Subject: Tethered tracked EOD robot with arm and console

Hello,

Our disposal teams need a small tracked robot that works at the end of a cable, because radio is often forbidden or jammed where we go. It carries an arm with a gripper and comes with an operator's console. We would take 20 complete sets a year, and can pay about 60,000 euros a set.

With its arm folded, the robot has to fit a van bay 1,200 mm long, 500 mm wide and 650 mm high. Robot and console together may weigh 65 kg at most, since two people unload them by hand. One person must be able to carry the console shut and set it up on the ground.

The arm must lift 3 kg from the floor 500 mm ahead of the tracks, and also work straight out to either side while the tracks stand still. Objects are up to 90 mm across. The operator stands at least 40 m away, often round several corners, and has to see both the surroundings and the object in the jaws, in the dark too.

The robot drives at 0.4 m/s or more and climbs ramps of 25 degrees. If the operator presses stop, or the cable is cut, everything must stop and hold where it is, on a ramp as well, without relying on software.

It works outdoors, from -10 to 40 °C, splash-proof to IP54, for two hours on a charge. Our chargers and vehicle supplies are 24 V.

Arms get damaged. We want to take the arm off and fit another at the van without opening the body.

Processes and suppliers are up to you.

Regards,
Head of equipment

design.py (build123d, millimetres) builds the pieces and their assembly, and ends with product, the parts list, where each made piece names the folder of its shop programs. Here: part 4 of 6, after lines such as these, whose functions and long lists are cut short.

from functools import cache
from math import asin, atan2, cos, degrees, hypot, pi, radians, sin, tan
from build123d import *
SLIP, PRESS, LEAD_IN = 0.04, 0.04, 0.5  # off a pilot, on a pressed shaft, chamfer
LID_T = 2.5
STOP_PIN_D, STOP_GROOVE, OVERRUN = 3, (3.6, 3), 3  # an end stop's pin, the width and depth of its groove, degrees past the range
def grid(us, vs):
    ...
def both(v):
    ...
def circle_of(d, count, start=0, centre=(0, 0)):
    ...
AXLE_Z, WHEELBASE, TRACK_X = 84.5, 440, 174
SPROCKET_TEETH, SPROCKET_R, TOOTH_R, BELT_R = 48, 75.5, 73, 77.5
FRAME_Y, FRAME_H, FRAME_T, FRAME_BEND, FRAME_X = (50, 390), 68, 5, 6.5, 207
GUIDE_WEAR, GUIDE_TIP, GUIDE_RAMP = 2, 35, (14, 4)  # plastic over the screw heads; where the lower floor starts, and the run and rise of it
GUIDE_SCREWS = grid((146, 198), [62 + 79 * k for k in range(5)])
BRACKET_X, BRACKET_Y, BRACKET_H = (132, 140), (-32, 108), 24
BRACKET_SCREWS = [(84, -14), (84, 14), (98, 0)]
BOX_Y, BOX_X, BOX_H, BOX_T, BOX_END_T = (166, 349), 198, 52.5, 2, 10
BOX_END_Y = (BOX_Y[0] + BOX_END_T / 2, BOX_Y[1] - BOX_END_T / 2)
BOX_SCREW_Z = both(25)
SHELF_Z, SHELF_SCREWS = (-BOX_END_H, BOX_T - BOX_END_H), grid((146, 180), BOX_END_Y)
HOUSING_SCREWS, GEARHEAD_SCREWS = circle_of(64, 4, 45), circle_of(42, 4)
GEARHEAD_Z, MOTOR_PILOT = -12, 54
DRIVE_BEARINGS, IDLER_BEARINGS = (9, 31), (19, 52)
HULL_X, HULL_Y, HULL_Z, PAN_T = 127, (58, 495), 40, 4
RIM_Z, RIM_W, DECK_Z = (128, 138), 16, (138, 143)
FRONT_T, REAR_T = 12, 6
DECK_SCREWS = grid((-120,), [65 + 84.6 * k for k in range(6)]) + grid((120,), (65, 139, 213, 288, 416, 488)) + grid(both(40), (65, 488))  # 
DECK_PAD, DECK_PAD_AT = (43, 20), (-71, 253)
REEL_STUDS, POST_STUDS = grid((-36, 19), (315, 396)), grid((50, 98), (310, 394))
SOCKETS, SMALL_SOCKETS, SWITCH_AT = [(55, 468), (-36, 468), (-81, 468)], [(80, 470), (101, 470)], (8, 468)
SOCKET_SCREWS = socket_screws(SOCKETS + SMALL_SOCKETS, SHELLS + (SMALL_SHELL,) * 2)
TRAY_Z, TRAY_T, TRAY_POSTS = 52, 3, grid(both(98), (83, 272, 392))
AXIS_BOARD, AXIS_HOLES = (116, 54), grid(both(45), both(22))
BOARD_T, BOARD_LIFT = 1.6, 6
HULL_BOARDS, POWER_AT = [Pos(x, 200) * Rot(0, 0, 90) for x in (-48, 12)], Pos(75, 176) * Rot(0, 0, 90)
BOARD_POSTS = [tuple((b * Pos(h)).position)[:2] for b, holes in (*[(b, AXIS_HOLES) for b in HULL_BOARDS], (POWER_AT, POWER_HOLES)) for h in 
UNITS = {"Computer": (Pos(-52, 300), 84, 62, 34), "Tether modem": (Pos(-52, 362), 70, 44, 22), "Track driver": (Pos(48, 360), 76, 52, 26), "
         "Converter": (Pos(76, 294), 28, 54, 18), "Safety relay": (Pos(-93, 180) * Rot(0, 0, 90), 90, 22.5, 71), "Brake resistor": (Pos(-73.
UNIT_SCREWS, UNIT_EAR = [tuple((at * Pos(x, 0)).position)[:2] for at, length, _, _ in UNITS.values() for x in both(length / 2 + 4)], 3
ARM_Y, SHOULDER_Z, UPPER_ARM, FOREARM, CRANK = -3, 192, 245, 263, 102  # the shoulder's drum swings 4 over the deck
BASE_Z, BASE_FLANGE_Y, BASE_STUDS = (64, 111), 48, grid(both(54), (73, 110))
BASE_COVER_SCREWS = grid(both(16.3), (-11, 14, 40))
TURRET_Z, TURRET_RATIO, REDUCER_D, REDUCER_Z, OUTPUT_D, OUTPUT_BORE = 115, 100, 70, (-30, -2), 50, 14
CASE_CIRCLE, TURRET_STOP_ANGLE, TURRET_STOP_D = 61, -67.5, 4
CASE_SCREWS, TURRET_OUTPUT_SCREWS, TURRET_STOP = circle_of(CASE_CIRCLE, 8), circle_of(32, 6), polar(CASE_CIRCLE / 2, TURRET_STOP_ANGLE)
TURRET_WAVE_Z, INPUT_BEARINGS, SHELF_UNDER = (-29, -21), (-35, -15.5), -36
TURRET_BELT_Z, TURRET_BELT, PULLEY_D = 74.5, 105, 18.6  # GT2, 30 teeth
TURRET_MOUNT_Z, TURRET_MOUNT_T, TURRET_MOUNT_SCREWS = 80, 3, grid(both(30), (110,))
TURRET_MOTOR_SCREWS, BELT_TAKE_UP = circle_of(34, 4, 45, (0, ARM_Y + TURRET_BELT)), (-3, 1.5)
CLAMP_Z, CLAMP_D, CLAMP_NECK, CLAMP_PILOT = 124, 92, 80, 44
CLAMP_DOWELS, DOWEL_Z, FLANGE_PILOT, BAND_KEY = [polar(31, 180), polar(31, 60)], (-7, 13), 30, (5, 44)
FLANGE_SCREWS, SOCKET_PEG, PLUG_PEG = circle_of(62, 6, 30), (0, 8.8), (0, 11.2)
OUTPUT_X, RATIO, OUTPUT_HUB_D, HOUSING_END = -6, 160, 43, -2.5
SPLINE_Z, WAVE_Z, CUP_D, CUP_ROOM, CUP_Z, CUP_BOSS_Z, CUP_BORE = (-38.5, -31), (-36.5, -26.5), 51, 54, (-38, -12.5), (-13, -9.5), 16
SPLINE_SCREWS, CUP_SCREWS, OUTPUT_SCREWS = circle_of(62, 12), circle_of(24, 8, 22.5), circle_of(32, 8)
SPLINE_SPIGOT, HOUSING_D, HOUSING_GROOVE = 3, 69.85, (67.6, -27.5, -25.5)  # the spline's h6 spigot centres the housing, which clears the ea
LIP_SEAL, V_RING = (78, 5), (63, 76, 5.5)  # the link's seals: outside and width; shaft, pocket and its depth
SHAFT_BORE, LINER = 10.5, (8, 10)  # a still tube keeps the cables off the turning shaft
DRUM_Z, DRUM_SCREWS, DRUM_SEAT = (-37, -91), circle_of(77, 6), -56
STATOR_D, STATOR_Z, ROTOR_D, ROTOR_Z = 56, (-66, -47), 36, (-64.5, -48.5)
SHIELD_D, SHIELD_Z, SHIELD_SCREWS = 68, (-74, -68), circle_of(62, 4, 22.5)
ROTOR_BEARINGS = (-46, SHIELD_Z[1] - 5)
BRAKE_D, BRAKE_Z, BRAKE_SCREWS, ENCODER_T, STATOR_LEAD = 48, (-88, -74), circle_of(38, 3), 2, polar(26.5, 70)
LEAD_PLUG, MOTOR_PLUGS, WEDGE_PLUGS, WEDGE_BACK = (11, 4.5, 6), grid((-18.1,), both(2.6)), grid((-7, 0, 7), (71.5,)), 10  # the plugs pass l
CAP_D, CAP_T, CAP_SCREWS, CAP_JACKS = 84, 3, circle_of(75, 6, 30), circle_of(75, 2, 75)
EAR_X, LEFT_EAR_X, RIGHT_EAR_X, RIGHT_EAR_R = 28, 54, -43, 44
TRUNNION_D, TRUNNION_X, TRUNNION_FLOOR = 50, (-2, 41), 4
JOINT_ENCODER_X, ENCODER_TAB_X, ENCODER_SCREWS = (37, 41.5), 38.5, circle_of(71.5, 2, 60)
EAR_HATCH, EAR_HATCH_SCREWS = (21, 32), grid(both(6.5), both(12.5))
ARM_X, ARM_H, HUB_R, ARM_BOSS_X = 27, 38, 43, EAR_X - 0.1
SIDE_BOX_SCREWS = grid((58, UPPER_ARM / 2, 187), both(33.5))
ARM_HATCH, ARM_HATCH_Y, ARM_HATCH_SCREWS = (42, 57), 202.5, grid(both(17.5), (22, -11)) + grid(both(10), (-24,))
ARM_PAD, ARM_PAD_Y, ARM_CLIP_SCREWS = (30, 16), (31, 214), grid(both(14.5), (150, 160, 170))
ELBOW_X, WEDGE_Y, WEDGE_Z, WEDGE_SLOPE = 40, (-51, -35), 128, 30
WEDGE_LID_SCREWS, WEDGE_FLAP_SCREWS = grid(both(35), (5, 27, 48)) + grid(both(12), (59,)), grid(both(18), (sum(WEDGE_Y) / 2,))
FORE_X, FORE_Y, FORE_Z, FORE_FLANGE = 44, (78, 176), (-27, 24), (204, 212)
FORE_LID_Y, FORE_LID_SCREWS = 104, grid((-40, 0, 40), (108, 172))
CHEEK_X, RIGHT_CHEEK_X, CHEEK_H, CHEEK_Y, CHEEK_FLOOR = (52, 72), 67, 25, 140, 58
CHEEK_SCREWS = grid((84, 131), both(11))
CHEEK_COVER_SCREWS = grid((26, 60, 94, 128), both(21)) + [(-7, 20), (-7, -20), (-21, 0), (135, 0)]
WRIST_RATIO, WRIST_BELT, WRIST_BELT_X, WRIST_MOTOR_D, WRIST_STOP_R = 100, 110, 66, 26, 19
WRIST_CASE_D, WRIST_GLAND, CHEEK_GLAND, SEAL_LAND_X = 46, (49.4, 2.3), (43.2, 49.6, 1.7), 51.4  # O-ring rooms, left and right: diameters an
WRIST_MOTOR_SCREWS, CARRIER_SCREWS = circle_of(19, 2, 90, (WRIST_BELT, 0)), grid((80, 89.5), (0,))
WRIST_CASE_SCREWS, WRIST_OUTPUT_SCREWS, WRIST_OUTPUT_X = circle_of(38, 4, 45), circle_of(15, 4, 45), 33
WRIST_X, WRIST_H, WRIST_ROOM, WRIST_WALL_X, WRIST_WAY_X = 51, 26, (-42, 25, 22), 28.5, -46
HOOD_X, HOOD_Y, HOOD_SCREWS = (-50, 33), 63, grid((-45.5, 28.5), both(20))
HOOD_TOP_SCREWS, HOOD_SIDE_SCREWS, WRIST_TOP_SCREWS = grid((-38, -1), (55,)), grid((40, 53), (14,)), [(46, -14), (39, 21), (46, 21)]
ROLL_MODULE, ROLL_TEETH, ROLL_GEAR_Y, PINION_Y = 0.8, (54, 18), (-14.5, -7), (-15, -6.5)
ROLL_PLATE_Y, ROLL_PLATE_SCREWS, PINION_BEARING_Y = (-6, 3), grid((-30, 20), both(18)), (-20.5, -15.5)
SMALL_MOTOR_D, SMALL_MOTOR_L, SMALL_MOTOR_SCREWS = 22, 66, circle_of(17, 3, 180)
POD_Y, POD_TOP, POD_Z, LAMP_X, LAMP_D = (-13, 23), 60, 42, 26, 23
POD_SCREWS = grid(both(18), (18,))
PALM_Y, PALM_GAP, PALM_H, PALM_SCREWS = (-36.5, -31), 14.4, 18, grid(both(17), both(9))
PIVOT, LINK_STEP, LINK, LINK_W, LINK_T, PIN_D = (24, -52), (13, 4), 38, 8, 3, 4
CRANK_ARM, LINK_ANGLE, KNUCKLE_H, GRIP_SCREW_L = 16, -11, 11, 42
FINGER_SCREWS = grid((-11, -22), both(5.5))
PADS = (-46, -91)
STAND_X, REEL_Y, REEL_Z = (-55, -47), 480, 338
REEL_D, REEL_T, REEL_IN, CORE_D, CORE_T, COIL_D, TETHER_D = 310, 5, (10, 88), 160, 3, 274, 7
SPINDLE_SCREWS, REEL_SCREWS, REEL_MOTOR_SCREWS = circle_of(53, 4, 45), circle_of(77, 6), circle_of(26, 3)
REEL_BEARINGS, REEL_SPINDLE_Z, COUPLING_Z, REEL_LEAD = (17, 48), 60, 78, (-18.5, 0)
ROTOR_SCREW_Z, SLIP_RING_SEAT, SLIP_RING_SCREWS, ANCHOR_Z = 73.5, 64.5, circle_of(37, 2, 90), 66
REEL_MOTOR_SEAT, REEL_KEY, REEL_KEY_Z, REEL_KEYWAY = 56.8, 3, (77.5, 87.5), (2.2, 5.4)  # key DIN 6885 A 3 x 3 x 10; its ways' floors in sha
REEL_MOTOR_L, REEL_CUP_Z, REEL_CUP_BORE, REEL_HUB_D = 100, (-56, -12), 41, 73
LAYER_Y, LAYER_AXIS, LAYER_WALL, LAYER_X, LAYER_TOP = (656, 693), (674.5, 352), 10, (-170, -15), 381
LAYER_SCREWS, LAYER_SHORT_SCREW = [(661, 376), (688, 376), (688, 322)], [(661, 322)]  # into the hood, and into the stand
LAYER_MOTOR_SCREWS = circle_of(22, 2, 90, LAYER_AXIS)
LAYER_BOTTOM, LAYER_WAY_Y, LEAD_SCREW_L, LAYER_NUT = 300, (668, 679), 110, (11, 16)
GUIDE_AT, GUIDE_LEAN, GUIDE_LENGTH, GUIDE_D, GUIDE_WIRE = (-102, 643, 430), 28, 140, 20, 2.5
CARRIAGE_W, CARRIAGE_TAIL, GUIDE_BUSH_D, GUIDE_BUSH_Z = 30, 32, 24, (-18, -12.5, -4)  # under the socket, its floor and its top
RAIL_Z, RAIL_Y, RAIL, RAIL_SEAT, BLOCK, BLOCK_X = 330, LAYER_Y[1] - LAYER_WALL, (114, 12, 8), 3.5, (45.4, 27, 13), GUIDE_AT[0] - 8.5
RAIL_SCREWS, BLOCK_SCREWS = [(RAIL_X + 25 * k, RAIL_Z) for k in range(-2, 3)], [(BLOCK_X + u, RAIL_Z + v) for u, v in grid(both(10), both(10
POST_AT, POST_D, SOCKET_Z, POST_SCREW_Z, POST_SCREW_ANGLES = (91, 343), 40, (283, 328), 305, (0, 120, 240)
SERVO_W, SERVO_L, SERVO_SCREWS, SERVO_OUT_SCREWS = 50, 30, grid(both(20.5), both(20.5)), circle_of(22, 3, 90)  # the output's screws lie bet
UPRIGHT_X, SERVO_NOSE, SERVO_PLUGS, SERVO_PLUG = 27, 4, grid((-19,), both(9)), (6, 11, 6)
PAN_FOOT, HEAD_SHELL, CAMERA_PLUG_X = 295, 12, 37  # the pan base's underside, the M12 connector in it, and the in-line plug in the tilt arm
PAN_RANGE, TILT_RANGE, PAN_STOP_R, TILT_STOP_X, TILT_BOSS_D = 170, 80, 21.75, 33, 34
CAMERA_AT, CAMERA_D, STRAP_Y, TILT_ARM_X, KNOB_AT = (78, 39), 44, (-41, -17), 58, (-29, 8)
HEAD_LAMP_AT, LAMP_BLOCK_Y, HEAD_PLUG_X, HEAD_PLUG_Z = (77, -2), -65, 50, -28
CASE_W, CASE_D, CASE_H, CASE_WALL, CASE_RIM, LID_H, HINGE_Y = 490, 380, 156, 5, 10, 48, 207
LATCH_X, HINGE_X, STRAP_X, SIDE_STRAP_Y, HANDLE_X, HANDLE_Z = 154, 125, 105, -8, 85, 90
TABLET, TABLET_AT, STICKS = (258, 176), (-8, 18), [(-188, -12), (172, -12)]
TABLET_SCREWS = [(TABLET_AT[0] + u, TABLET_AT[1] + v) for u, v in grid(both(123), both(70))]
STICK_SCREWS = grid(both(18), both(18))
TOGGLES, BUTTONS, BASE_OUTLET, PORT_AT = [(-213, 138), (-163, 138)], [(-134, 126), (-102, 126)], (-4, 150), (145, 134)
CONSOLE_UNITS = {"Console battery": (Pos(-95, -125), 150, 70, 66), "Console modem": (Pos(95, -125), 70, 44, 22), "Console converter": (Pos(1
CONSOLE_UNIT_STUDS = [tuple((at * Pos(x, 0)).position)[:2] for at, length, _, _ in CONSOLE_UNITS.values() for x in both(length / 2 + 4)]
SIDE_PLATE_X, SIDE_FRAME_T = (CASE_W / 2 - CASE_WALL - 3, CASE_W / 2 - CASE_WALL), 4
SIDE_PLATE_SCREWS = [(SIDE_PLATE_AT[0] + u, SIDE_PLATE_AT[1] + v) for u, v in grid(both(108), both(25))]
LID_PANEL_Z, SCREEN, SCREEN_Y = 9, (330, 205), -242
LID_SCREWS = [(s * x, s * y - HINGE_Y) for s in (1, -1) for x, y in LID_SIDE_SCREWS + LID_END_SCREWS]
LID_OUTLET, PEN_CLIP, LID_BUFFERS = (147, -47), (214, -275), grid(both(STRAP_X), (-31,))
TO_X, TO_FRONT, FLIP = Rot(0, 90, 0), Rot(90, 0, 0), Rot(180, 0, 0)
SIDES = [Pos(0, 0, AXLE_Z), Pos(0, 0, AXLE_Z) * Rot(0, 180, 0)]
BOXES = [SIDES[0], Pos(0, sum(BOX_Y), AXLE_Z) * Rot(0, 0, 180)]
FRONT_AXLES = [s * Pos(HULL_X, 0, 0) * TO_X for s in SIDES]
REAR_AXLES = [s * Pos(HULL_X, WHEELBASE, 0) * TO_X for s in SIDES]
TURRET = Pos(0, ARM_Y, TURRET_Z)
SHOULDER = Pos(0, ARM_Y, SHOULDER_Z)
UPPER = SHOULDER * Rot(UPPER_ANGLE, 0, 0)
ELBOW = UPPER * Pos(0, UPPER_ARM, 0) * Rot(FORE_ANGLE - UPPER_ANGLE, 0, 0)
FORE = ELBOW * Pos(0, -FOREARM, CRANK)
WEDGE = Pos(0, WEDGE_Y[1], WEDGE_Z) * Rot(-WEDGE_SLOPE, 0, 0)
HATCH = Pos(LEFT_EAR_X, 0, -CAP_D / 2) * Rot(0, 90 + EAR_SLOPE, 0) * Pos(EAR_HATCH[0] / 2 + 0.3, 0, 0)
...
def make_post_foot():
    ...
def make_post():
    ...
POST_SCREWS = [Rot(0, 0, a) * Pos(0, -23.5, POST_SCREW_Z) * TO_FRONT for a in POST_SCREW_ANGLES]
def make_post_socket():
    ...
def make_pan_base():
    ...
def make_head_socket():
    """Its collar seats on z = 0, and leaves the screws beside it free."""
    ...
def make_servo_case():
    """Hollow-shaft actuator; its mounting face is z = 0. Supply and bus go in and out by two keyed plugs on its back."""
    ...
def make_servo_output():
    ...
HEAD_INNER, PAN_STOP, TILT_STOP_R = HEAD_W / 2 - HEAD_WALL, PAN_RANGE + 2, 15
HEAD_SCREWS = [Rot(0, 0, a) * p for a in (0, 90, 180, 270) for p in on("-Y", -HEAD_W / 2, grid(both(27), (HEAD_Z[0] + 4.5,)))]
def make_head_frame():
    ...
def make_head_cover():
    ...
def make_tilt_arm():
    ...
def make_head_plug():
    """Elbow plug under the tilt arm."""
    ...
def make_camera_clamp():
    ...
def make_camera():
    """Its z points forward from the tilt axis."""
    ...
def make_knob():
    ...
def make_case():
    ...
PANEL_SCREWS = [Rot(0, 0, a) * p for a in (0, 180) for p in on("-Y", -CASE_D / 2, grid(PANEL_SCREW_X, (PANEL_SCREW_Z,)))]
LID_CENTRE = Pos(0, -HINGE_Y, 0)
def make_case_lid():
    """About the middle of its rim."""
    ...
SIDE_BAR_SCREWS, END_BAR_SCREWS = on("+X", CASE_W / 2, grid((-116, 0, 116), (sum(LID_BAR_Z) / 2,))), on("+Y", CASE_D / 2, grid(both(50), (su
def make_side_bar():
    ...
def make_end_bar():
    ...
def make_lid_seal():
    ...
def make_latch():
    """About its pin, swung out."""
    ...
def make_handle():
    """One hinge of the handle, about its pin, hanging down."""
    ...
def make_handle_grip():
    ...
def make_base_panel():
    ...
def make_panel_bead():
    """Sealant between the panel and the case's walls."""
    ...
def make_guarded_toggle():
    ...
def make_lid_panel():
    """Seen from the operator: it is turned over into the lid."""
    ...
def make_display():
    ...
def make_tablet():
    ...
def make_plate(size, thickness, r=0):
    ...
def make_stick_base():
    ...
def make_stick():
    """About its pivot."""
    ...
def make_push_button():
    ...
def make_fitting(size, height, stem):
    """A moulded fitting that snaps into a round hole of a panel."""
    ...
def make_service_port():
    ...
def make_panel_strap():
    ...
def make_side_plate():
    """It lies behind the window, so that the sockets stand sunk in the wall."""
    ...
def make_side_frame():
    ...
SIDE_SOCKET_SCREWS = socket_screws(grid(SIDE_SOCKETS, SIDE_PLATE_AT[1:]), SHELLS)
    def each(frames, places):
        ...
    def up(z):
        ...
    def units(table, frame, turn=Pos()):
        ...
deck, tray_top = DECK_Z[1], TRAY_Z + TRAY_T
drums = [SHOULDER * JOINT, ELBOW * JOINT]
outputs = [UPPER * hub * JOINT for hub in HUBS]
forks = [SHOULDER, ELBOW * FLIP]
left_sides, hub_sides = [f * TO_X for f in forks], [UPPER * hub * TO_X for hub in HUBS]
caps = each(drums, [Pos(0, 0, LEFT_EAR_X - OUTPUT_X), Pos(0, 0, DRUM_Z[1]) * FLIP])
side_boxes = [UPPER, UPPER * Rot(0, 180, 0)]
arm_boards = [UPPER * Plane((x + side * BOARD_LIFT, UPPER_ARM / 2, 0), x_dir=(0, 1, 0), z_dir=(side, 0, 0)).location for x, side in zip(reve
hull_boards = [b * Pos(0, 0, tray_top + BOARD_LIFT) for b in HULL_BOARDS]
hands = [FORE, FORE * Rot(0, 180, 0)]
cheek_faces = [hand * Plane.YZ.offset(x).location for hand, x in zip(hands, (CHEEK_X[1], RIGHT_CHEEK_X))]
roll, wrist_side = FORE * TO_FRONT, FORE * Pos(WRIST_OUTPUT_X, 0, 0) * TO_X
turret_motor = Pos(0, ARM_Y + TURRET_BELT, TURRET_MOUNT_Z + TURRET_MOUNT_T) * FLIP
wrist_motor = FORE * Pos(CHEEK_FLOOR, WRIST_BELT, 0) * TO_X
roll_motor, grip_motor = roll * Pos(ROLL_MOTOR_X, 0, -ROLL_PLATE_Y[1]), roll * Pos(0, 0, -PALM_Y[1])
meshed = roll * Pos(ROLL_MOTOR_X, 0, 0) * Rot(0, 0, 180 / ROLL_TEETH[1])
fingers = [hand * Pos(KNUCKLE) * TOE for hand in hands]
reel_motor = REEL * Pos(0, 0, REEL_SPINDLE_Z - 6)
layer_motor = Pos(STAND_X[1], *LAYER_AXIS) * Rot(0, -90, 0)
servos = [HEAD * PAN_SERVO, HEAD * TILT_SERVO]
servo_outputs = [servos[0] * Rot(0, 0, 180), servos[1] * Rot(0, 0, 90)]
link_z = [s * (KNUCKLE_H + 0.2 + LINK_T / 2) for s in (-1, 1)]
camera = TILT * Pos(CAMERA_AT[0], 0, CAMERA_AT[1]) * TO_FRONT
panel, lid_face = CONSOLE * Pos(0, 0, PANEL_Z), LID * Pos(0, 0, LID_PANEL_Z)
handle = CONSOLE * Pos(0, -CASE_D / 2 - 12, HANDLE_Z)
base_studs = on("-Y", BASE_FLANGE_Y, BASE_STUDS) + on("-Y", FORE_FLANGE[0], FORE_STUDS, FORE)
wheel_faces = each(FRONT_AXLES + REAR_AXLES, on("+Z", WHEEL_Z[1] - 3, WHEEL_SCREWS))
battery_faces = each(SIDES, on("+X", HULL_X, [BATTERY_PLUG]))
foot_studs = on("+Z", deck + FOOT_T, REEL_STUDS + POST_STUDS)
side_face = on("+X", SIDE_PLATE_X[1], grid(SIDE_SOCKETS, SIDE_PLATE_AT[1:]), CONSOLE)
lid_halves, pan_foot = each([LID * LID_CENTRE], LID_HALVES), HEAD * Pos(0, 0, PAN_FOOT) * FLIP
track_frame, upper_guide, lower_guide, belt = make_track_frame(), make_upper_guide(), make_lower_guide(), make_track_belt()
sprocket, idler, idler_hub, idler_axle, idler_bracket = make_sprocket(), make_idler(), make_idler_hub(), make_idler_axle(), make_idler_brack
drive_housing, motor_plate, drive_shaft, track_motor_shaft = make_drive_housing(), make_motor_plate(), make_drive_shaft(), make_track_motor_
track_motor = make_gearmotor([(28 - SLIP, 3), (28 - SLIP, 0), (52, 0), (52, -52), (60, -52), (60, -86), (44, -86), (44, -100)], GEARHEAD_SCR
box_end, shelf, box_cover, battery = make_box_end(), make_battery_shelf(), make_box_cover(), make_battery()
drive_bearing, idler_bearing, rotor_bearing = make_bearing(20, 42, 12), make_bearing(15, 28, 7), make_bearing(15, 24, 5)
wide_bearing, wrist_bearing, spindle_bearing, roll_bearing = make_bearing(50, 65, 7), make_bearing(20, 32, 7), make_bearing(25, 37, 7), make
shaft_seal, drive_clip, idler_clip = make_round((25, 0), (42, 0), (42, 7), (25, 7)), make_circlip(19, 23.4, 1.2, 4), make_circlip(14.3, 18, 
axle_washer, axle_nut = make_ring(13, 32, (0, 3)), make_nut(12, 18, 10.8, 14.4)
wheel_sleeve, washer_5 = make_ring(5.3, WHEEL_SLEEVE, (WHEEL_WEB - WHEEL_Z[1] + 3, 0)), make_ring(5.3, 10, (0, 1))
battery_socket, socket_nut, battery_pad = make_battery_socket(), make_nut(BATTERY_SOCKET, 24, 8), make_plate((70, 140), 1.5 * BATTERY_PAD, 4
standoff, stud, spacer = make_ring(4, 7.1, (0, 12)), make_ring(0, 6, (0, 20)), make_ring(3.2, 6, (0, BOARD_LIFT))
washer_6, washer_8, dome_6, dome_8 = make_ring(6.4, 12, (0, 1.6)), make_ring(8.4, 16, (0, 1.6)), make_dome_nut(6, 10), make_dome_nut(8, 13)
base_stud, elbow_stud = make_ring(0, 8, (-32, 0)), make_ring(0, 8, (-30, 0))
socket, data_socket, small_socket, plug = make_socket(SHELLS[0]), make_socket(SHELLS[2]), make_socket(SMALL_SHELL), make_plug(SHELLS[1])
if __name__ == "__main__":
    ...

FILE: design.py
    axis_board, hull_units, console_units = make_axis_board(), units(UNITS, Pos(0, 0, tray_top)), units(CONSOLE_UNITS, panel * Pos(0, 0, -LID_T), FLIP)
    spline, cup, wave_generator = make_circular_spline(), make_joint_flexspline(), make_ring(14, CUP_D - 1.2, WAVE_Z)
    gear_housing, output_hub, output_bearing, pinion_bearing = make_gear_housing(), make_output_hub(), make_bearing(40, 52, 7), make_bearing(6, 13, 5)
    rotor_seats = each(drums, [Pos(0, 0, z) for z in ROTOR_BEARINGS]) + [TURRET * Pos(0, 0, z) for z in INPUT_BEARINGS]
    ear_seats = each(left_sides, up(EAR_X)) + [REEL * Pos(0, 0, z) for z in REEL_BEARINGS]
    wrist_seat, spindle_seat = hands[1] * TO_X * Pos(0, 0, CHEEK_X[0] + 0.5), roll * Pos(0, 0, 0.5 - ROLL_PLATE_Y[1])
    housing_seal, lip_seal, v_ring = make_o_ring(HOUSING_GROOVE[0] - 0.3, 1.5), make_ring(HOUSING_D, LIP_SEAL[0], (0, LIP_SEAL[1])), make_v_ring()
    motor_drum, rotor_shaft, end_shield, joint_cap, trunnion = make_motor_drum(), make_rotor_shaft(), make_end_shield(), make_joint_cap(), make_trunnion()
    stator, rotor = make_ring(ROTOR_D + 1, STATOR_D - SLIP, STATOR_Z), make_ring(17, ROTOR_D, ROTOR_Z)
    brake, brake_disc = make_screwed_ring(30, BRAKE_D, BRAKE_Z, BRAKE_SCREWS, 2.5), make_ring(14, 29.6, (BRAKE_Z[0] + 0.5, BRAKE_Z[1] - 1))
    encoder_z = (BRAKE_Z[0] - ENCODER_T, BRAKE_Z[0])
    motor_encoder, motor_encoder_ring = make_screwed_ring(25, 58, encoder_z, BRAKE_SCREWS, 2.5), make_ring(13, 24, encoder_z)
    joint_encoder, joint_encoder_ring = make_joint_encoder(), make_joint_encoder_ring()
    lead_plug, clamp_dowel, arm_pad = make_plate(LEAD_PLUG[:2], LEAD_PLUG[2], 1), make_clamp_dowel(), make_plate(ARM_PAD, 1.5, 1)
    liner, liner_bush = make_ring(*LINER, (encoder_z[0] - 0.3, -1)), make_ring(LINER[1] - 0.3, OUTPUT_BORE + 0.3, (-9, -1))
    ear_hatch, arm_hatch, side_box, cheek_cover = make_ear_hatch(), make_arm_hatch(), make_side_box(), make_cheek_cover()
    pulley = with_set_screw(make_pulley(6), PULLEY_D / 2)
    pulleys = [Pos(0, ARM_Y + TURRET_BELT, TURRET_BELT_Z), *[FORE * Pos(WRIST_BELT_X, y, 0) * TO_X * Rot(0, 0, a) for y, a in ((WRIST_BELT, -90), (0, 90))]]
    reel_flats, short_set_screw = REEL * Rot(0, 0, 180), make_set_screw(5)
    small_motor = make_gearmotor([(11 - SLIP, 1.5), (11 - SLIP, 0), (SMALL_MOTOR_D, 0), (SMALL_MOTOR_D, -SMALL_MOTOR_L)], SMALL_MOTOR_SCREWS, 2, 5, 6)
    crank_link, guide_link, knuckle, finger_pad, lamp = make_crank_link(), make_guide_link(), make_knuckle(), make_finger_pad(), make_lamp(LAMP_D)
    pivot_pin, link_pin = [make_round((0, 0), (PIN_D + PIN_TIGHT, 0, 0.3), (PIN_D + PIN_TIGHT, length, 0.3), (0, length)) for length in (40, 28)]
    servo_case, servo_output = make_servo_case(), make_servo_output()
    latch, hinge, stick_base, stick, outlet = make_latch(), make_handle(), make_stick_base(), make_stick(), make_fitting((36, 32), 12, 12)
    strap, clinch_nut = make_panel_strap(), make_round((4, -0.9), (5.4, -0.9), (5.4, 0), (7.9, 0), (7.9, 2), (4, 2))
    unit_stud, unit_nut = make_ring(0, 3, (0, 10)), make_nut(3, 5.5, 2.4, 4)
    toggle, button, buffer = make_guarded_toggle(), make_push_button(), make_plate((30, 8), 4, 2)
    side_bar, end_bar = make_side_bar(), make_end_bar()

    assembly = Compound(children=[
        make_hull_pan(),  # Hull pan-1
        make_front_wall(),  # Front wall-1
        make_rear_wall(),  # Rear wall-1
        make_hull_rim(),  # Hull rim-1
        on("+Y", HULL_Y[1], [VENT_AT])[0] * make_round((0, -REAR_T), (8, -REAR_T), (8, 0), (14, 0), (14, 6, 1), (0, 6)),  # Breather-1
        make_deck_seal(),  # Deck seal-1
        make_deck(),  # Deck-1
        *[p * sunk(4, 10) for p in on("+Z", deck, DECK_SCREWS)],  # Deck screw
        Pos(*DECK_PAD_AT, deck) * make_plate(DECK_PAD, 1.5, 2),  # Deck pad-1
        *[p * stud for p in on("+Z", DECK_Z[0], REEL_STUDS + POST_STUDS)],  # Deck stud
        *[p * washer_6 for p in foot_studs],  # Foot washer
        *[p * dome_6 for p in each(foot_studs, up(1.6))],  # Foot nut
        side_face[0] * socket,  # Tether socket-1
        *[p * socket for p in (Pos(*SOCKETS[0], deck), side_face[1])],  # Charger socket
        *[p * data_socket for p in (Pos(*SOCKETS[2], deck), side_face[2])],  # Data socket
        Pos(*SOCKETS[1], deck) * socket,  # Reel socket-1
        *[p * small_socket for p in on("+Z", deck, SMALL_SOCKETS)],  # Small socket
        *[p * pan(2.5, 6) for p in on("+Z", deck + 2, SOCKET_SCREWS) + on("+X", SIDE_PLATE_X[1] + 2, SIDE_SOCKET_SCREWS, CONSOLE)],  # Socket screw
        Pos(*POST_AT, DECK_Z[0]) * make_round((8, -2.5), (24, -2.5, 1), (24, 0), (18.6, 0), (18.6, 5, 1), (8, 5)),  # Deck grommet-1
        Pos(SWITCH_AT) * make_main_switch(),  # Main switch-1
        Pos(*SWITCH_AT, deck) * make_boot_nut(),  # Boot nut-1
        Pos(*SWITCH_AT, deck) * make_switch_boot(),  # Switch boot-1
        Pos(*SOCKETS[1], deck + 6) * plug,  # Reel plug-1
        *[p * standoff for p in on("+Z", HULL_Z, TRAY_POSTS)],  # Tray standoff
        make_tray(),  # Tray-1
        *[p * cap(4, 12) for p in on("+Z", tray_top, TRAY_POSTS)],  # Tray screw
        *[p * spacer for p in on("+Z", tray_top, BOARD_POSTS) + each(arm_boards, on("+Z", -BOARD_LIFT, AXIS_HOLES))],  # Board spacer
        *[p * axis_board for p in hull_boards + arm_boards],  # Axis board
        POWER_AT * Pos(0, 0, tray_top + BOARD_LIFT) * make_power_board(),  # Power board-1
        *[p * cap(3, 12) for p in on("+Z", tray_top + BOARD_LIFT + BOARD_T, BOARD_POSTS)],  # Hull board screw
        hull_units["Computer"],  # Computer-1
        hull_units["Tether modem"],  # Tether modem-1
        hull_units["Track driver"],  # Track driver-1
        hull_units["Contactor"],  # Contactor-1
        hull_units["Converter"],  # Converter-1
        hull_units["Safety relay"],  # Safety relay-1
        hull_units["Brake resistor"],  # Brake resistor-1
        *[p * cap(3, 6) for p in on("+Z", tray_top + UNIT_EAR, UNIT_SCREWS)],  # Unit screw

        *[p * track_frame for p in SIDES],  # Track frame
        *[Pos(0, s * WHEELBASE, AXLE_Z) * Rot(0, 0, 180 * s) * upper_guide for s in (0, 1)],  # Upper guide
        *[Pos(0, (1 - s) * WHEELBASE, AXLE_Z) * Rot(0, 0, 180 * s) * FLIP * lower_guide for s in (0, 1)],  # Lower guide
        *[p * sunk(3, 8) for z in ("+", "-") for x in (1, -1) for p in on(z + "Z", AXLE_Z + float(z + "1") * (TOOTH_R - GUIDE_WEAR), [(x * u, v) for u, v in GUIDE_SCREWS])],  # Guide screw
        *[Pos(x, 0, AXLE_Z) * belt for x in (TRACK_X, -TRACK_X)],  # Track belt
        *[p * idler_bracket for p in SIDES],  # Idler bracket
        *[p * cap(6, 16) for p in each(SIDES, on("-X", HULL_X - PAN_T, BRACKET_SCREWS))],  # Bracket screw
        *[p * cap(4, 40) for p in each(SIDES, on("-Y", BRACKET_Y[0], [(sum(BRACKET_X) / 2, 0)]))],  # Jack screw
        *[p * idler_axle for p in FRONT_AXLES],  # Idler axle
        *[p * axle_washer for p in each(FRONT_AXLES, up(FRAME_T - 3))],  # Axle washer
        *[p * FLIP * axle_nut for p in each(FRONT_AXLES, up(FRAME_T - 3))],  # Axle nut
        *[p * idler_bearing[0] for p in each(FRONT_AXLES, [Pos(0, 0, z) for z in IDLER_BEARINGS])],  # Idler bearing inner
        *[p * idler_bearing[1] for p in each(FRONT_AXLES, [Pos(0, 0, z) for z in IDLER_BEARINGS])],  # Idler bearing outer
        *[p * idler_clip for p in each(FRONT_AXLES, up(IDLER_BEARINGS[1] + 7))],  # Idler circlip
        *[p * idler_hub for p in FRONT_AXLES],  # Idler hub
        *[p * idler for p in FRONT_AXLES],  # Idler wheel
        *[p * wheel_sleeve for p in wheel_faces],  # Wheel sleeve
        *[p * washer_5 for p in wheel_faces],  # Wheel washer
        *[p * cap(5, 20) for p in each(wheel_faces, up(1))],  # Wheel screw
        *[p * track_motor for p in each(REAR_AXLES, up(GEARHEAD_Z))],  # Track motor
        *[p * track_motor_shaft for p in each(REAR_AXLES, up(GEARHEAD_Z))],  # Track motor shaft
        *[p * motor_plate for p in REAR_AXLES],  # Motor plate
        *[p * sunk(4, 20) for p in each(REAR_AXLES, on("+Z", 2, GEARHEAD_SCREWS))],  # Gearhead screw
        *[p * drive_housing for p in REAR_AXLES],  # Drive housing
        *[p * cap(5, 20) for p in each(REAR_AXLES, on("+Z", 8, HOUSING_SCREWS))],  # Housing screw
        *[p * drive_bearing[0] for p in each(REAR_AXLES, [Pos(0, 0, z) for z in DRIVE_BEARINGS])],  # Drive bearing inner
        *[p * drive_bearing[1] for p in each(REAR_AXLES, [Pos(0, 0, z) for z in DRIVE_BEARINGS])],  # Drive bearing outer
        *[p * shaft_seal for p in each(REAR_AXLES, up(DRIVE_BEARINGS[1] + 13))],  # Shaft seal
        *[p * drive_shaft for p in REAR_AXLES],  # Drive shaft
        *[p * drive_clip for p in each(REAR_AXLES, up(DRIVE_BEARINGS[0] - 1.2))],  # Drive circlip
        *[p * sprocket for p in REAR_AXLES],  # Sprocket
        *[p * box_end for p in each(BOXES, [Pos(0, y, 0) for y in BOX_END_Y])],  # Box end
        *[p * shelf for p in BOXES],  # Battery shelf
        *[p * sunk(3, 8) for p in each(BOXES, on("-Z", SHELF_Z[0], SHELF_SCREWS))],  # Shelf screw
        *[p * cap(5, 20) for p in each(SIDES, on("-X", HULL_X - PAN_T, grid(BOX_END_Y, BOX_SCREW_Z)))],  # Box end screw
        *[p * battery_socket for p in battery_faces],  # Battery socket
        *[p * FLIP * socket_nut for p in each(battery_faces, up(-PAN_T))],  # Battery socket nut
        *[p * battery for p in BOXES],  # Battery
        *[p * battery_pad for p in each(SIDES, [Pos(BOX_X - BOX_T, sum(BOX_Y) / 2, 0) * Rot(0, -90, 0)])],  # Battery pad
        *[p * box_cover for p in SIDES],  # Box cover
        *[p * cap(5, 10) for p in each(SIDES, on("+X", BOX_X, grid(BOX_END_Y, BOX_SCREW_Z)))],  # Box cover screw

        make_arm_base(),  # Arm base-1
        *[p * base_stud for p in each(base_studs[:4], up(10))],  # Base stud
        *[p * elbow_stud for p in each(base_studs[4:], up(10))],  # Elbow stud
        *[p * washer_8 for p in base_studs],  # Arm washer
        *[p * dome_8 for p in each(base_studs, up(1.6))],  # Arm nut
        Pos(0, 0, BASE_Z[0]) * FLIP * make_base_cover(),  # Base cover-1
        *[p * sunk(2.5, 6) for p in on("-Z", BASE_Z[0] - LID_T, BASE_COVER_SCREWS)],  # Base cover screw
        make_turret_mount(),  # Turret motor mount-1
        *[p * cap(4, 12) for p in on("+Y", HULL_Y[0] + FRONT_T + TURRET_MOUNT_T, TURRET_MOUNT_SCREWS)],  # Mount screw
        turret_motor * make_gearmotor([(20, 2), (20, 0), (45, 0), (45, -52)], circle_of(34, 4, 45), 3, 6, 6),  # Turret motor-1
        turret_motor * with_flat(make_ring(0, 6, (-6, 12.5)), 2.5, (4, 12.5)),  # Turret motor shaft-1
        *[p * make_screw("ISO7380", 3, 8) for p in on("-Z", TURRET_MOUNT_Z, TURRET_MOTOR_SCREWS)],  # Turret motor screw
        *[p * pulley for p in pulleys],  # Pulley
        *[p * short_set_screw for p in each(pulleys, set_screw_at(7.5)) + each([reel_flats], set_screw_at(8.5, ROTOR_SCREW_Z))],  # Set screw
        Pos(0, ARM_Y, TURRET_BELT_Z) * make_pulley(13),  # Turret pulley-1
        Pos(0, ARM_Y, TURRET_BELT_Z) * make_small_belt(TURRET_BELT),  # Turret belt-1
        TURRET * make_turret_input(),  # Turret input shaft-1
        TURRET * make_reducer_case(),  # Reducer case-1
        TURRET * make_reducer_output(),  # Flexspline-1
        TURRET * make_ring(17, 44, TURRET_WAVE_Z),  # Wave generator-1
        *[p * cap(3, 30) for p in on("+Z", REDUCER_Z[1] - 3.5, CASE_SCREWS, TURRET)],  # Reducer screw
        TURRET * Pos(*TURRET_STOP, REDUCER_Z[1] - 7) * make_dowel(TURRET_STOP_D, 10),  # Turret stop pin-1
        Pos(0, ARM_Y, BASE_Z[1] + 1.2) * make_o_ring(REDUCER_D - 0.25, 2),  # Turret seal-1
        *[p * liner_bush for p in [TURRET, *outputs]],  # Liner bush
        TURRET * make_ring(*LINER, (TURRET_BELT_Z - TURRET_Z - 4.5, -1)),  # Turret liner-1
        *[p * liner for p in outputs],  # Joint liner
        Pos(0, ARM_Y, CLAMP_Z) * make_arm_socket(),  # Arm socket-1
        Pos(0, ARM_Y, CLAMP_Z) * make_arm_plug(),  # Arm plug-1
        Pos(0, ARM_Y, CLAMP_Z) * make_lower_flange(),  # Lower flange-1
        *[p * sunk(5, 20) for p in on("+Z", CLAMP_Z - TURRET_Z + 2, TURRET_OUTPUT_SCREWS, TURRET)],  # Lower flange screw
        *[p * clamp_dowel for p in on("+Z", CLAMP_Z, CLAMP_DOWELS, Pos(0, ARM_Y))],  # Clamp dowel
        Pos(0, ARM_Y, CLAMP_Z) * make_upper_flange(),  # Upper flange-1
        *[p * sunk(4, 16) for p in on("-Z", CLAMP_Z, FLANGE_SCREWS, Pos(0, ARM_Y))],  # Upper flange screw
        Pos(0, ARM_Y, CLAMP_Z) * make_band_clamp(),  # Band clamp-1
        on("-X", BAND_LUGS[0][0], [(ARM_Y + BAND_SCREW_Y, CLAMP_Z)])[0] * cap(6, 50),  # Band screw-1
        on("+X", BAND_LUGS[1][1], [(ARM_Y + BAND_SCREW_Y, CLAMP_Z)])[0] * make_nut(6, 10, 5.2, 7),  # Band nut-1
        SHOULDER * make_turret(),  # Turret-1

        *[p * motor_drum for p in drums],  # Motor drum
        *[p * cap(3, 25) for p in each(drums, on("-Z", DRUM_SEAT, DRUM_SCREWS))],  # Drum screw
        *[p * stator for p in drums],  # Stator
        *[p * rotor for p in drums],  # Rotor
        *[p * rotor_shaft for p in drums],  # Rotor shaft
        *[p * rotor_bearing[0] for p in rotor_seats],  # Rotor bearing inner
        *[p * rotor_bearing[1] for p in rotor_seats],  # Rotor bearing outer
        *[p * end_shield for p in drums],  # End shield
        *[p * cap(2.5, 10) for p in each(drums, on("-Z", SHIELD_Z[0], SHIELD_SCREWS))],  # Shield screw
        *[p * brake for p in drums],  # Brake
        *[p * brake_disc for p in drums],  # Brake disc
        *[p * motor_encoder for p in drums],  # Motor encoder
        *[p * motor_encoder_ring for p in drums],  # Motor encoder ring
        *[p * cap(2.5, 20) for p in each(drums, on("-Z", encoder_z[0], BRAKE_SCREWS))],  # Brake screw
        *[p * lead_plug for p in each(drums, [Pos(*at, encoder_z[0]) * FLIP for at in MOTOR_PLUGS]) + [ELBOW * Pos(x, WEDGE_BACK - LEAD_PLUG[1] / 2, z) * TO_X * Pos(0, 0, -LEAD_PLUG[2] / 2) for x, z in WEDGE_PLUGS]],  # Lead plug
        *[p * spline for p in drums],  # Circular spline
        *[p * cup for p in outputs],  # Joint flexspline
        *[p * wave_generator for p in drums],  # Joint wave generator
        *[p * gear_housing for p in drums],  # Gear housing
        *[p * housing_seal for p in each(drums, up(sum(HOUSING_GROOVE[1:]) / 2))],  # Housing seal
        *[p * lip_seal for p in each(hub_sides, up(-ARM_X))],  # Joint lip seal
        *[p * v_ring for p in each(hub_sides, up(ARM_X - V_RING[2]))],  # Joint face seal
        *[p * cap(3, 40) for p in each(drums, on("+Z", HOUSING_END - 3.5, SPLINE_SCREWS))],  # Spline screw
        *[p * output_bearing[0] for p in each(drums, up(CUP_BOSS_Z[1]))],  # Output bearing inner
        *[p * output_bearing[1] for p in each(drums, up(CUP_BOSS_Z[1]))],  # Output bearing outer
        *[p * output_hub for p in outputs],  # Output hub
        *[p * cap(5, 12) for p in each(outputs, on("-Z", CUP_BOSS_Z[0], CUP_SCREWS))],  # Cup screw
        *[p * sunk(5, 16) for p in each(hub_sides, on("+Z", TRUNNION_X[0] + TRUNNION_FLOOR, OUTPUT_SCREWS))],  # Output screw
        *[p * trunnion for p in hub_sides],  # Trunnion
        *[p * wide_bearing[0] for p in ear_seats],  # Wide bearing inner
        *[p * wide_bearing[1] for p in ear_seats],  # Wide bearing outer
        *[p * joint_encoder for p in left_sides],  # Joint encoder
        *[p * cap(2, 6) for p in each(left_sides, on("+Z", JOINT_ENCODER_X[1], ENCODER_SCREWS))],  # Encoder screw
        *[p * joint_encoder_ring for p in hub_sides],  # Joint encoder ring
        *[p * joint_cap for p in caps],  # Joint cap
        *[p * sunk(3, 8) for p in each(caps, on("+Z", CAP_T, CAP_SCREWS))],  # Cap screw
        *[p * HATCH * ear_hatch for p in forks],  # Ear hatch
        *[p * sunk(2.5, 6) for p in each(forks, on("+Z", LID_T, EAR_HATCH_SCREWS, HATCH))],  # Ear hatch screw

        UPPER * make_upper_arm(),  # Upper arm-1
        *[UPPER * p * arm_hatch for p in ARM_HATCHES],  # Arm hatch
        *[UPPER * p * sunk(2.5, 6) for p in each(ARM_HATCHES, on("+Z", LID_T, ARM_HATCH_SCREWS))],  # Arm hatch screw
        *[p * sunk(2.5, 6) for p in on("+Z", ARM_H, ARM_CLIP_SCREWS, UPPER)],  # Arm clip screw
        *[UPPER * Pos(0, y, ARM_H) * arm_pad for y in ARM_PAD_Y],  # Arm pad
        *[p * cap(3, 12) for p in each(arm_boards, on("+Z", BOARD_T, AXIS_HOLES))],  # Arm board screw
        *[p * side_box for p in side_boxes],  # Side box
        *[p * cap(3, 20) for p in each(side_boxes, on("+X", SIDE_BOX_SEAT, SIDE_BOX_SCREWS))],  # Side box screw
        ELBOW * make_elbow_fork(),  # Elbow fork-1
        ELBOW * WEDGE * make_elbow_lid(),  # Elbow lid-1
        *[p * sunk(2.5, 6) for p in on("+Z", LID_T, WEDGE_LID_SCREWS, ELBOW * WEDGE) + on("+Z", WEDGE_Z + LID_T, WEDGE_FLAP_SCREWS, ELBOW)],  # Elbow lid screw
        FORE * make_forearm(),  # Forearm-1
        FORE * Pos(0, 0, FORE_Z[1]) * make_forearm_lid(),  # Forearm lid-1
        *[p * sunk(2.5, 6) for p in on("+Z", FORE_Z[1] + LID_T, FORE_LID_SCREWS, FORE)],  # Forearm lid screw
        hands[0] * make_left_cheek(),  # Left cheek-1
        hands[1] * make_right_cheek(),  # Right cheek-1
        *[p * cap(4, 16) for p in each(hands, on("+X", CHEEK_SEAT, CHEEK_SCREWS))],  # Cheek screw
        *[p * cheek_cover for p in cheek_faces],  # Cheek cover
        *[p * sunk(2.5, 6) for p in each(cheek_faces, on("+Z", LID_T, CHEEK_COVER_SCREWS))],  # Cheek cover screw
        wrist_motor * make_gearmotor([(13 - SLIP, 1.5), (13 - SLIP, 0), (WRIST_MOTOR_D, 0), (WRIST_MOTOR_D, -78)], circle_of(19, 2), 2.5, 6, 6),  # Wrist motor-1
        wrist_motor * Rot(0, 0, -90) * with_flat(make_ring(0, 6, (-6, 12)), 2.5, (4, 12)),  # Wrist motor shaft-1
        FORE * make_motor_carrier(),  # Motor carrier-1
        *[p * sunk(2.5, 8) for p in on("+X", CHEEK_FLOOR + LID_T, WRIST_MOTOR_SCREWS, FORE)],  # Wrist motor screw
        *[p * cap(3, 8) for p in on("+X", CHEEK_FLOOR + LID_T, CARRIER_SCREWS, FORE)],  # Carrier screw
        FORE * Pos(WRIST_BELT_X, 0, 0) * TO_X * make_small_belt(WRIST_BELT),  # Wrist belt-1
        wrist_side * make_wrist_reducer_case(),  # Wrist reducer case-1
        wrist_side * make_wrist_reducer_output(),  # Wrist flexspline-1
        wrist_side * Rot(0, 0, 90) * with_flat(make_round((0, 11), (26, 11), (26, 17), (6, 17), (6, 37), (0, 37)), 2.5, (29, 37)),  # Wrist wave generator-1

        *[p * cap(3, 12) for p in on("+X", CHEEK_FLOOR, WRIST_CASE_SCREWS, FORE)],  # Wrist case screw
        *[p * cap(3, 10) for p in on("-X", WRIST_WALL_X, WRIST_OUTPUT_SCREWS, FORE)],  # Wrist output screw
        FORE * make_wrist_body(),  # Wrist body-1
        *[p * sunk(2.5, 4) for p in on("+Z", WRIST_H, WRIST_TOP_SCREWS, FORE)],  # Wrist top screw
        hands[0] * TO_X * Pos(0, 0, WRIST_X - WRIST_GLAND[1] + 1.2) * make_o_ring(WRIST_CASE_D - 0.3, 2),  # Wrist seal-1
        hands[1] * TO_X * Pos(0, 0, WRIST_X - CHEEK_GLAND[2] + 1.05) * make_o_ring(44, 2.5),  # Cheek seal-1
        hands[1] * Pos(CHEEK_X[0] - 3.5, WRIST_STOP_R, 0) * TO_X * make_dowel(STOP_PIN_D, 10),  # Stop pin-1
        HEAD * Pos(0, -PAN_STOP_R, SOCKET_Z[1] + 9.5) * make_dowel(STOP_PIN_D, 10),  # Stop pin-2
        hands[1] * TO_X * make_wrist_trunnion(),  # Wrist trunnion-1
        wrist_seat * wrist_bearing[0],  # Wrist bearing inner-1
        wrist_seat * wrist_bearing[1],  # Wrist bearing outer-1
        spindle_seat * spindle_bearing[0],  # Spindle bearing inner-1
        spindle_seat * spindle_bearing[1],  # Spindle bearing outer-1
        FORE * make_wrist_hood(),  # Wrist hood-1
        *[p * cap(3, 40) for p in on("+Y", HOOD_Y - 3, HOOD_SCREWS, FORE)],  # Hood screw
        *[p * sunk(2.5, 6) for p in on("+Z", WRIST_H, HOOD_TOP_SCREWS, FORE) + on("+X", HOOD_X[1], HOOD_SIDE_SCREWS, FORE)],  # Hood clip screw
        FORE * make_roll_plate(),  # Roll plate-1
        *[p * cap(3, 16) for p in on("+Y", ROLL_PLATE_Y[1], ROLL_PLATE_SCREWS, FORE)],  # Roll plate screw
        roll_motor * small_motor,  # Roll motor-1
        meshed * Pos(0, 0, -ROLL_PLATE_Y[1]) * make_roll_motor_shaft(),  # Roll motor shaft-1
        *[p * cap(2, 10) for p in on("-Y", ROLL_PLATE_Y[0] + 2.5, ROLL_MOTOR_SCREWS, FORE)],  # Roll motor screw
        meshed * Pos(0, 0, -PINION_Y[1]) * make_roll_pinion(),  # Roll pinion-1
        meshed * Pos(0, 0, -PINION_BEARING_Y[1]) * pinion_bearing[0],  # Pinion bearing inner-1
        meshed * Pos(0, 0, -PINION_BEARING_Y[1]) * pinion_bearing[1],  # Pinion bearing outer-1
        roll * Pos(0, 0, -ROLL_GEAR_Y[1]) * make_roll_gear(),  # Roll gear-1
        roll * make_roll_spindle(),  # Roll spindle-1
        roll * Pos(0, 0, 17) * roll_bearing[0],  # Roll bearing inner-1
        roll * Pos(0, 0, 17) * roll_bearing[1],  # Roll bearing outer-1
        spindle_seat * Pos(0, 0, -1.2) * make_circlip(23.9, 28.5, 1.2, 4.4),  # Roll circlip-1
        FORE * make_camera_pod(),  # Camera pod-1
        *[p * cap(3, 12) for p in on("+Z", WRIST_H + 8, POD_SCREWS, FORE)],  # Pod screw
        on("-Y", POD_Y[0], [(0, POD_Z)], FORE)[0] * make_lens_hood(),  # Lens hood-1
        on("-Y", POD_Y[0], [(0, POD_Z)], FORE)[0] * make_ring(0, 16 - SLIP, (-13, 15)),  # Gripper camera-1
        *[p * lamp for p in on("-Y", POD_Y[0], grid(both(LAMP_X), (POD_Z,)), FORE) + on("-Y", LAMP_BLOCK_Y, [HEAD_LAMP_AT], TILT)],  # Lamp

        FORE * make_palm(),  # Palm-1
        *[p * sunk(3, 10) for p in on("-Y", PALM_Y[0], PALM_SCREWS, FORE)],  # Palm screw
        grip_motor * small_motor,  # Gripper motor-1
        grip_motor * make_ring(0, 6, (-6, GRIP_SCREW_L)),  # Gripper screw-1
        FORE * make_capsule(),  # Capsule-1
        FORE * Rot(-90, 0, 0) * make_capsule_rotor(),  # Capsule rotor-1
        *[p * cap(2, 8) for p in on("-Y", PALM_Y[0] + 2, SMALL_MOTOR_SCREWS, FORE)],  # Gripper motor screw
        FORE * Pos(0, CRANK_PIN[1], 0) * make_slider(),  # Slider-1
        *[h * Pos(*PIVOT, z) * Rot(0, 0, LINK_ANGLE) * crank_link for h in hands for z in link_z],  # Crank link
        *[h * Pos(*OUTER_PIVOT, z) * Rot(0, 0, LINK_ANGLE) * guide_link for h in hands for z in link_z],  # Guide link
        *[h * Pos(*at, -20) * pivot_pin for h in hands for at in (PIVOT, OUTER_PIVOT)],  # Pivot pin
        *[h * Pos(*at, -14) * link_pin for h in hands for at in (CRANK_PIN, KNUCKLE, Vector(KNUCKLE) + Vector(LINK_STEP)) for at in [tuple(at)[:2]]],  # Link pin
        *[h * Pos(KNUCKLE) * knuckle for h in hands],  # Knuckle
        fingers[0] * make_fork_finger(),  # Fork finger-1
        fingers[1] * make_blade_finger(),  # Blade finger-1
        *[fingers[1] * Pos(FINGER_X[0] + 1.5, y, 0) * Rot(0, -90, 0) * finger_pad for y in PADS],  # Finger pad
        *[p * sunk(3, 8) for p in each(fingers, on("+X", FINGER_X[1], FINGER_SCREWS))],  # Finger screw

        make_reel_foot(),  # Reel foot-1
        make_reel_stand(),  # Reel stand-1
        REEL * make_reel_cup(),  # Reel cup-1
        *[p * make_grommet(2) for p in on("-Z", REEL_CUP_Z[0], [(0, 0)], REEL) + on("-Y", CORE_D / 2 - CORE_T - 0.3, [(0, ANCHOR_Z)], REEL)],  # Grommet
        REEL * make_reel_spindle(),  # Reel spindle-1
        *[p * cap(4, 20) for p in on("-Z", REEL_CUP_Z[1], SPINDLE_SCREWS, REEL)],  # Spindle screw
        REEL * Pos(0, 0, REEL_BEARINGS[1] + 7) * make_circlip(47, 54.5, 2, 6.9),  # Reel circlip-1
        reel_motor * make_gearmotor([(16 - SLIP, 2), (16 - SLIP, 0), (32, 0), (32, -REEL_MOTOR_L)], REEL_MOTOR_SCREWS, 3, 6, 8),  # Reel motor-1
        REEL * make_reel_motor_shaft(),  # Reel motor shaft-1
        REEL * make_reel_key(),  # Reel key-1
        REEL * make_slip_ring(),  # Slip ring-1
        reel_flats * with_set_screw(make_ring(8, 17.6, (REEL_SPINDLE_Z + 0.5, COUPLING_Z - 1)), 8.8, ROTOR_SCREW_Z),  # Slip ring rotor-1
        *[p * cap(3, 8) for p in on("+Z", REEL_MOTOR_SEAT, REEL_MOTOR_SCREWS, REEL)],  # Reel motor screw
        *[p * cap(3, 10) for p in on("+Z", SLIP_RING_SEAT, SLIP_RING_SCREWS, REEL)],  # Slip ring screw
        REEL * make_reel_coupling(),  # Reel coupling-1
        REEL * make_reel_hub(),  # Reel hub-1
        on("+Y", REEL_HUB_D / 2, [(0, ANCHOR_Z)], REEL)[0] * make_cord_grip(),  # Cord grip-1
        REEL * make_reel_core(),  # Reel core-1
        REEL * Pos(0, 0, REEL_IN[0]) * FLIP * make_inner_flange(),  # Inner reel flange-1
        REEL * Pos(0, 0, REEL_IN[1]) * make_outer_flange(),  # Outer reel flange-1
        *[p * sunk(4, 12) for p in on("-Z", REEL_IN[0] - REEL_T, REEL_SCREWS, REEL) + on("+Z", REEL_IN[1] + REEL_T, REEL_SCREWS + REEL_MOTOR_SCREWS, REEL)],  # Reel screw
        REEL * make_tether_coil(),  # Tether-1
        make_layer_motor(),  # Layer motor-1
        layer_motor * make_round((0, -7.5), (8, -7.5), (8, LEAD_SCREW_L, 0.8), (0, LEAD_SCREW_L)),  # Layer screw-1
        *[p * sunk(3, 12) for p in on("-X", STAND_X[0], LAYER_MOTOR_SCREWS)],  # Layer motor screw
        make_layer_case(),  # Layer case-1
        make_layer_hood(),  # Layer hood-1
        make_layer_rail(),  # Layer rail-1
        make_layer_block(),  # Layer block-1
        *[p * cap(3, 10) for p in on("-Y", RAIL_Y - RAIL_SEAT, RAIL_SCREWS)],  # Rail screw
        *[p * cap(3, 10) for p in on("-Y", CARRIAGE_SEAT, BLOCK_SCREWS)],  # Carriage screw
        on("+X", LAYER_X[1] - 8.5, LAYER_SHORT_SCREW)[0] * cap(4, 30),  # Short case screw-1
        *[p * cap(4, 40) for p in on("+X", LAYER_X[1] - 8.5, LAYER_SCREWS)],  # Layer case screw
        on("-Y", LAYER_Y[0], [LAYER_PLUG])[0] * make_layer_plug(),  # Layer plug-1
        make_carriage(),  # Layer carriage-1
        on("-X", GUIDE_AT[0] - CARRIAGE_W / 2, [LAYER_AXIS])[0] * make_layer_nut(),  # Layer nut-1
        GUIDE * make_guide_bush(),  # Guide bush-1
        GUIDE * make_guide_spring(),  # Guide spring-1
        GUIDE * Pos(0, 0, GUIDE_LENGTH) * make_guide_tip(),  # Guide tip-1

        make_post_foot(),  # Post foot-1
        HEAD * make_post(),  # Post-1
        HEAD * make_post_socket(),  # Post socket-1
        *[HEAD * p * pan(5, 16) for p in POST_SCREWS],  # Post screw
        HEAD * make_pan_base(),  # Pan base-1
        pan_foot * make_head_socket(),  # Head socket-1
        pan_foot * Pos(0, 0, 4) * make_plug(HEAD_SHELL),  # Post plug-1
        *[p * servo_case for p in servos],  # Head actuator
        *[p * servo_output for p in servo_outputs],  # Head actuator output
        *[p * cap(3, 10) for p in each(servos, on("+Z", 5, SERVO_SCREWS))],  # Actuator screw
        *[p * cap(3, 25) for p in each(servo_outputs, on("+Z", SERVO_NOSE + 20, SERVO_OUT_SCREWS))],  # Actuator output screw
        HEAD * make_head_frame(),  # Head frame-1
        TILT * Pos(TILT_STOP_X, 0, TILT_STOP_R) * make_dowel(STOP_PIN_D, 12),  # Tilt stop pin-1
        HEAD * make_head_cover(),  # Head cover-1
        *[HEAD * p * sunk(2.5, 8) for p in HEAD_SCREWS],  # Head cover screw
        TILT * make_tilt_arm(),  # Tilt arm-1
        TILT * make_head_plug(),  # Head plug-1
        TILT * Pos(CAMERA_PLUG_X, 0, -LEAD_PLUG[2] / 2) * lead_plug,  # Camera plug-1
        TILT * make_camera_clamp(),  # Camera clamp-1
        on("+X", 2 * CAMERA_AT[0] - TILT_ARM_X, [KNOB_AT], TILT)[0] * make_knob(),  # Clamp knob-1
        camera * make_camera(),  # Zoom camera-1
        camera * make_round((0, 86), (32, 86), (31, 91, 1), (20, 91), (17, 88), (0, 88)),  # Lens bezel-1

        CONSOLE * make_case(),  # Case-1
        LID * LID_CENTRE * make_case_lid(),  # Case lid-1
        LID * LID_CENTRE * make_lid_seal(),  # Lid seal-1
        *[LID * LID_CENTRE * Pos(x, -CASE_D / 2 - CASE_RIM - 8, 4.2) * latch for x in both(LATCH_X)],  # Latch
        *[handle * Pos(x, 0, 0) * hinge for x in both(HANDLE_X)],  # Handle hinge
        handle * make_handle_grip(),  # Handle grip-1
        on("-Y", -CASE_D / 2, [(0, HANDLE_Z - 12)], CONSOLE)[0] * make_round((0, -CASE_WALL), (12, -CASE_WALL), (12, 0), (30, 0), (30, 9, 2), (0, 10)),  # Purge valve-1
        CONSOLE * make_base_panel(),  # Base panel-1
        CONSOLE * make_panel_bead(),  # Panel bead-1
        *[CONSOLE * p * Pos(0, 0, -CASE_WALL - LID_T) * FLIP * clinch_nut for p in PANEL_SCREWS],  # Panel nut
        *[CONSOLE * p * sunk(4, 12) for p in PANEL_SCREWS],  # Panel screw
        panel * Pos(TABLET_AT) * make_tablet(),  # Touch computer-1
        panel * Pos(*TABLET_AT, 5) * make_plate((218, 138), 1),  # Touch glass-1
        *[p * cap(3, 8) for p in on("-Z", -LID_T, TABLET_SCREWS, panel)],  # Touch computer screw
        *[panel * Pos(at) * stick_base for at in STICKS],  # Joystick base
        *[panel * Pos(*at, -2) * stick for at in STICKS],  # Joystick
        *[panel * Pos(at) * p * cap(2.5, 5) for at in STICKS for p in on("-Z", -LID_T, STICK_SCREWS)],  # Joystick screw
        *[p * toggle for p in on("+Z", 0, TOGGLES, panel)],  # Toggle switch
        *[p * button for p in on("+Z", 0, BUTTONS, panel)],  # Stop button
        panel * Pos(PORT_AT) * make_service_port(),  # Port flap-1
        console_units["Console battery"],  # Console battery-1
        console_units["Console modem"],  # Console modem-1
        console_units["Console converter"],  # Console converter-1
        *[p * unit_stud for p in on("-Z", 0, CONSOLE_UNIT_STUDS, panel)],  # Unit stud
        *[p * unit_nut for p in on("-Z", -LID_T - UNIT_EAR, CONSOLE_UNIT_STUDS, panel)],  # Unit nut
        *[p * outlet for p in (panel * Pos(BASE_OUTLET), lid_face * Pos(LID_OUTLET) * FLIP)],  # Cable outlet
        *[panel * p * strap for p in [Pos(x, CASE_D / 2 - CASE_WALL) for x in both(STRAP_X)] + [Pos(CASE_WALL - CASE_W / 2, SIDE_STRAP_Y) * Rot(0, 0, 90)]],  # Panel strap
        CONSOLE * make_side_plate(),  # Socket plate-1
        CONSOLE * make_side_frame(),  # Socket frame-1
        *[p * cap(3, 12) for p in on("-X", SIDE_PLATE_X[0], SIDE_PLATE_SCREWS, CONSOLE)],  # Socket plate screw
        lid_face * Pos(0, 0, LID_T) * FLIP * make_lid_panel(),  # Lid panel-1
        *[p * side_bar for p in lid_halves],  # Lid side bar
        *[p * end_bar for p in lid_halves],  # Lid end bar
        *[p * sunk(3, 12) for p in each(lid_halves, SIDE_BAR_SCREWS) + each(lid_halves, END_BAR_SCREWS)],  # Lid bar screw
        *[p * sunk(3, 10) for p in on("-Z", 0, LID_SCREWS, lid_face)],  # Lid panel screw
        lid_face * Pos(0, SCREEN_Y, LID_T) * make_display(),  # Display-1
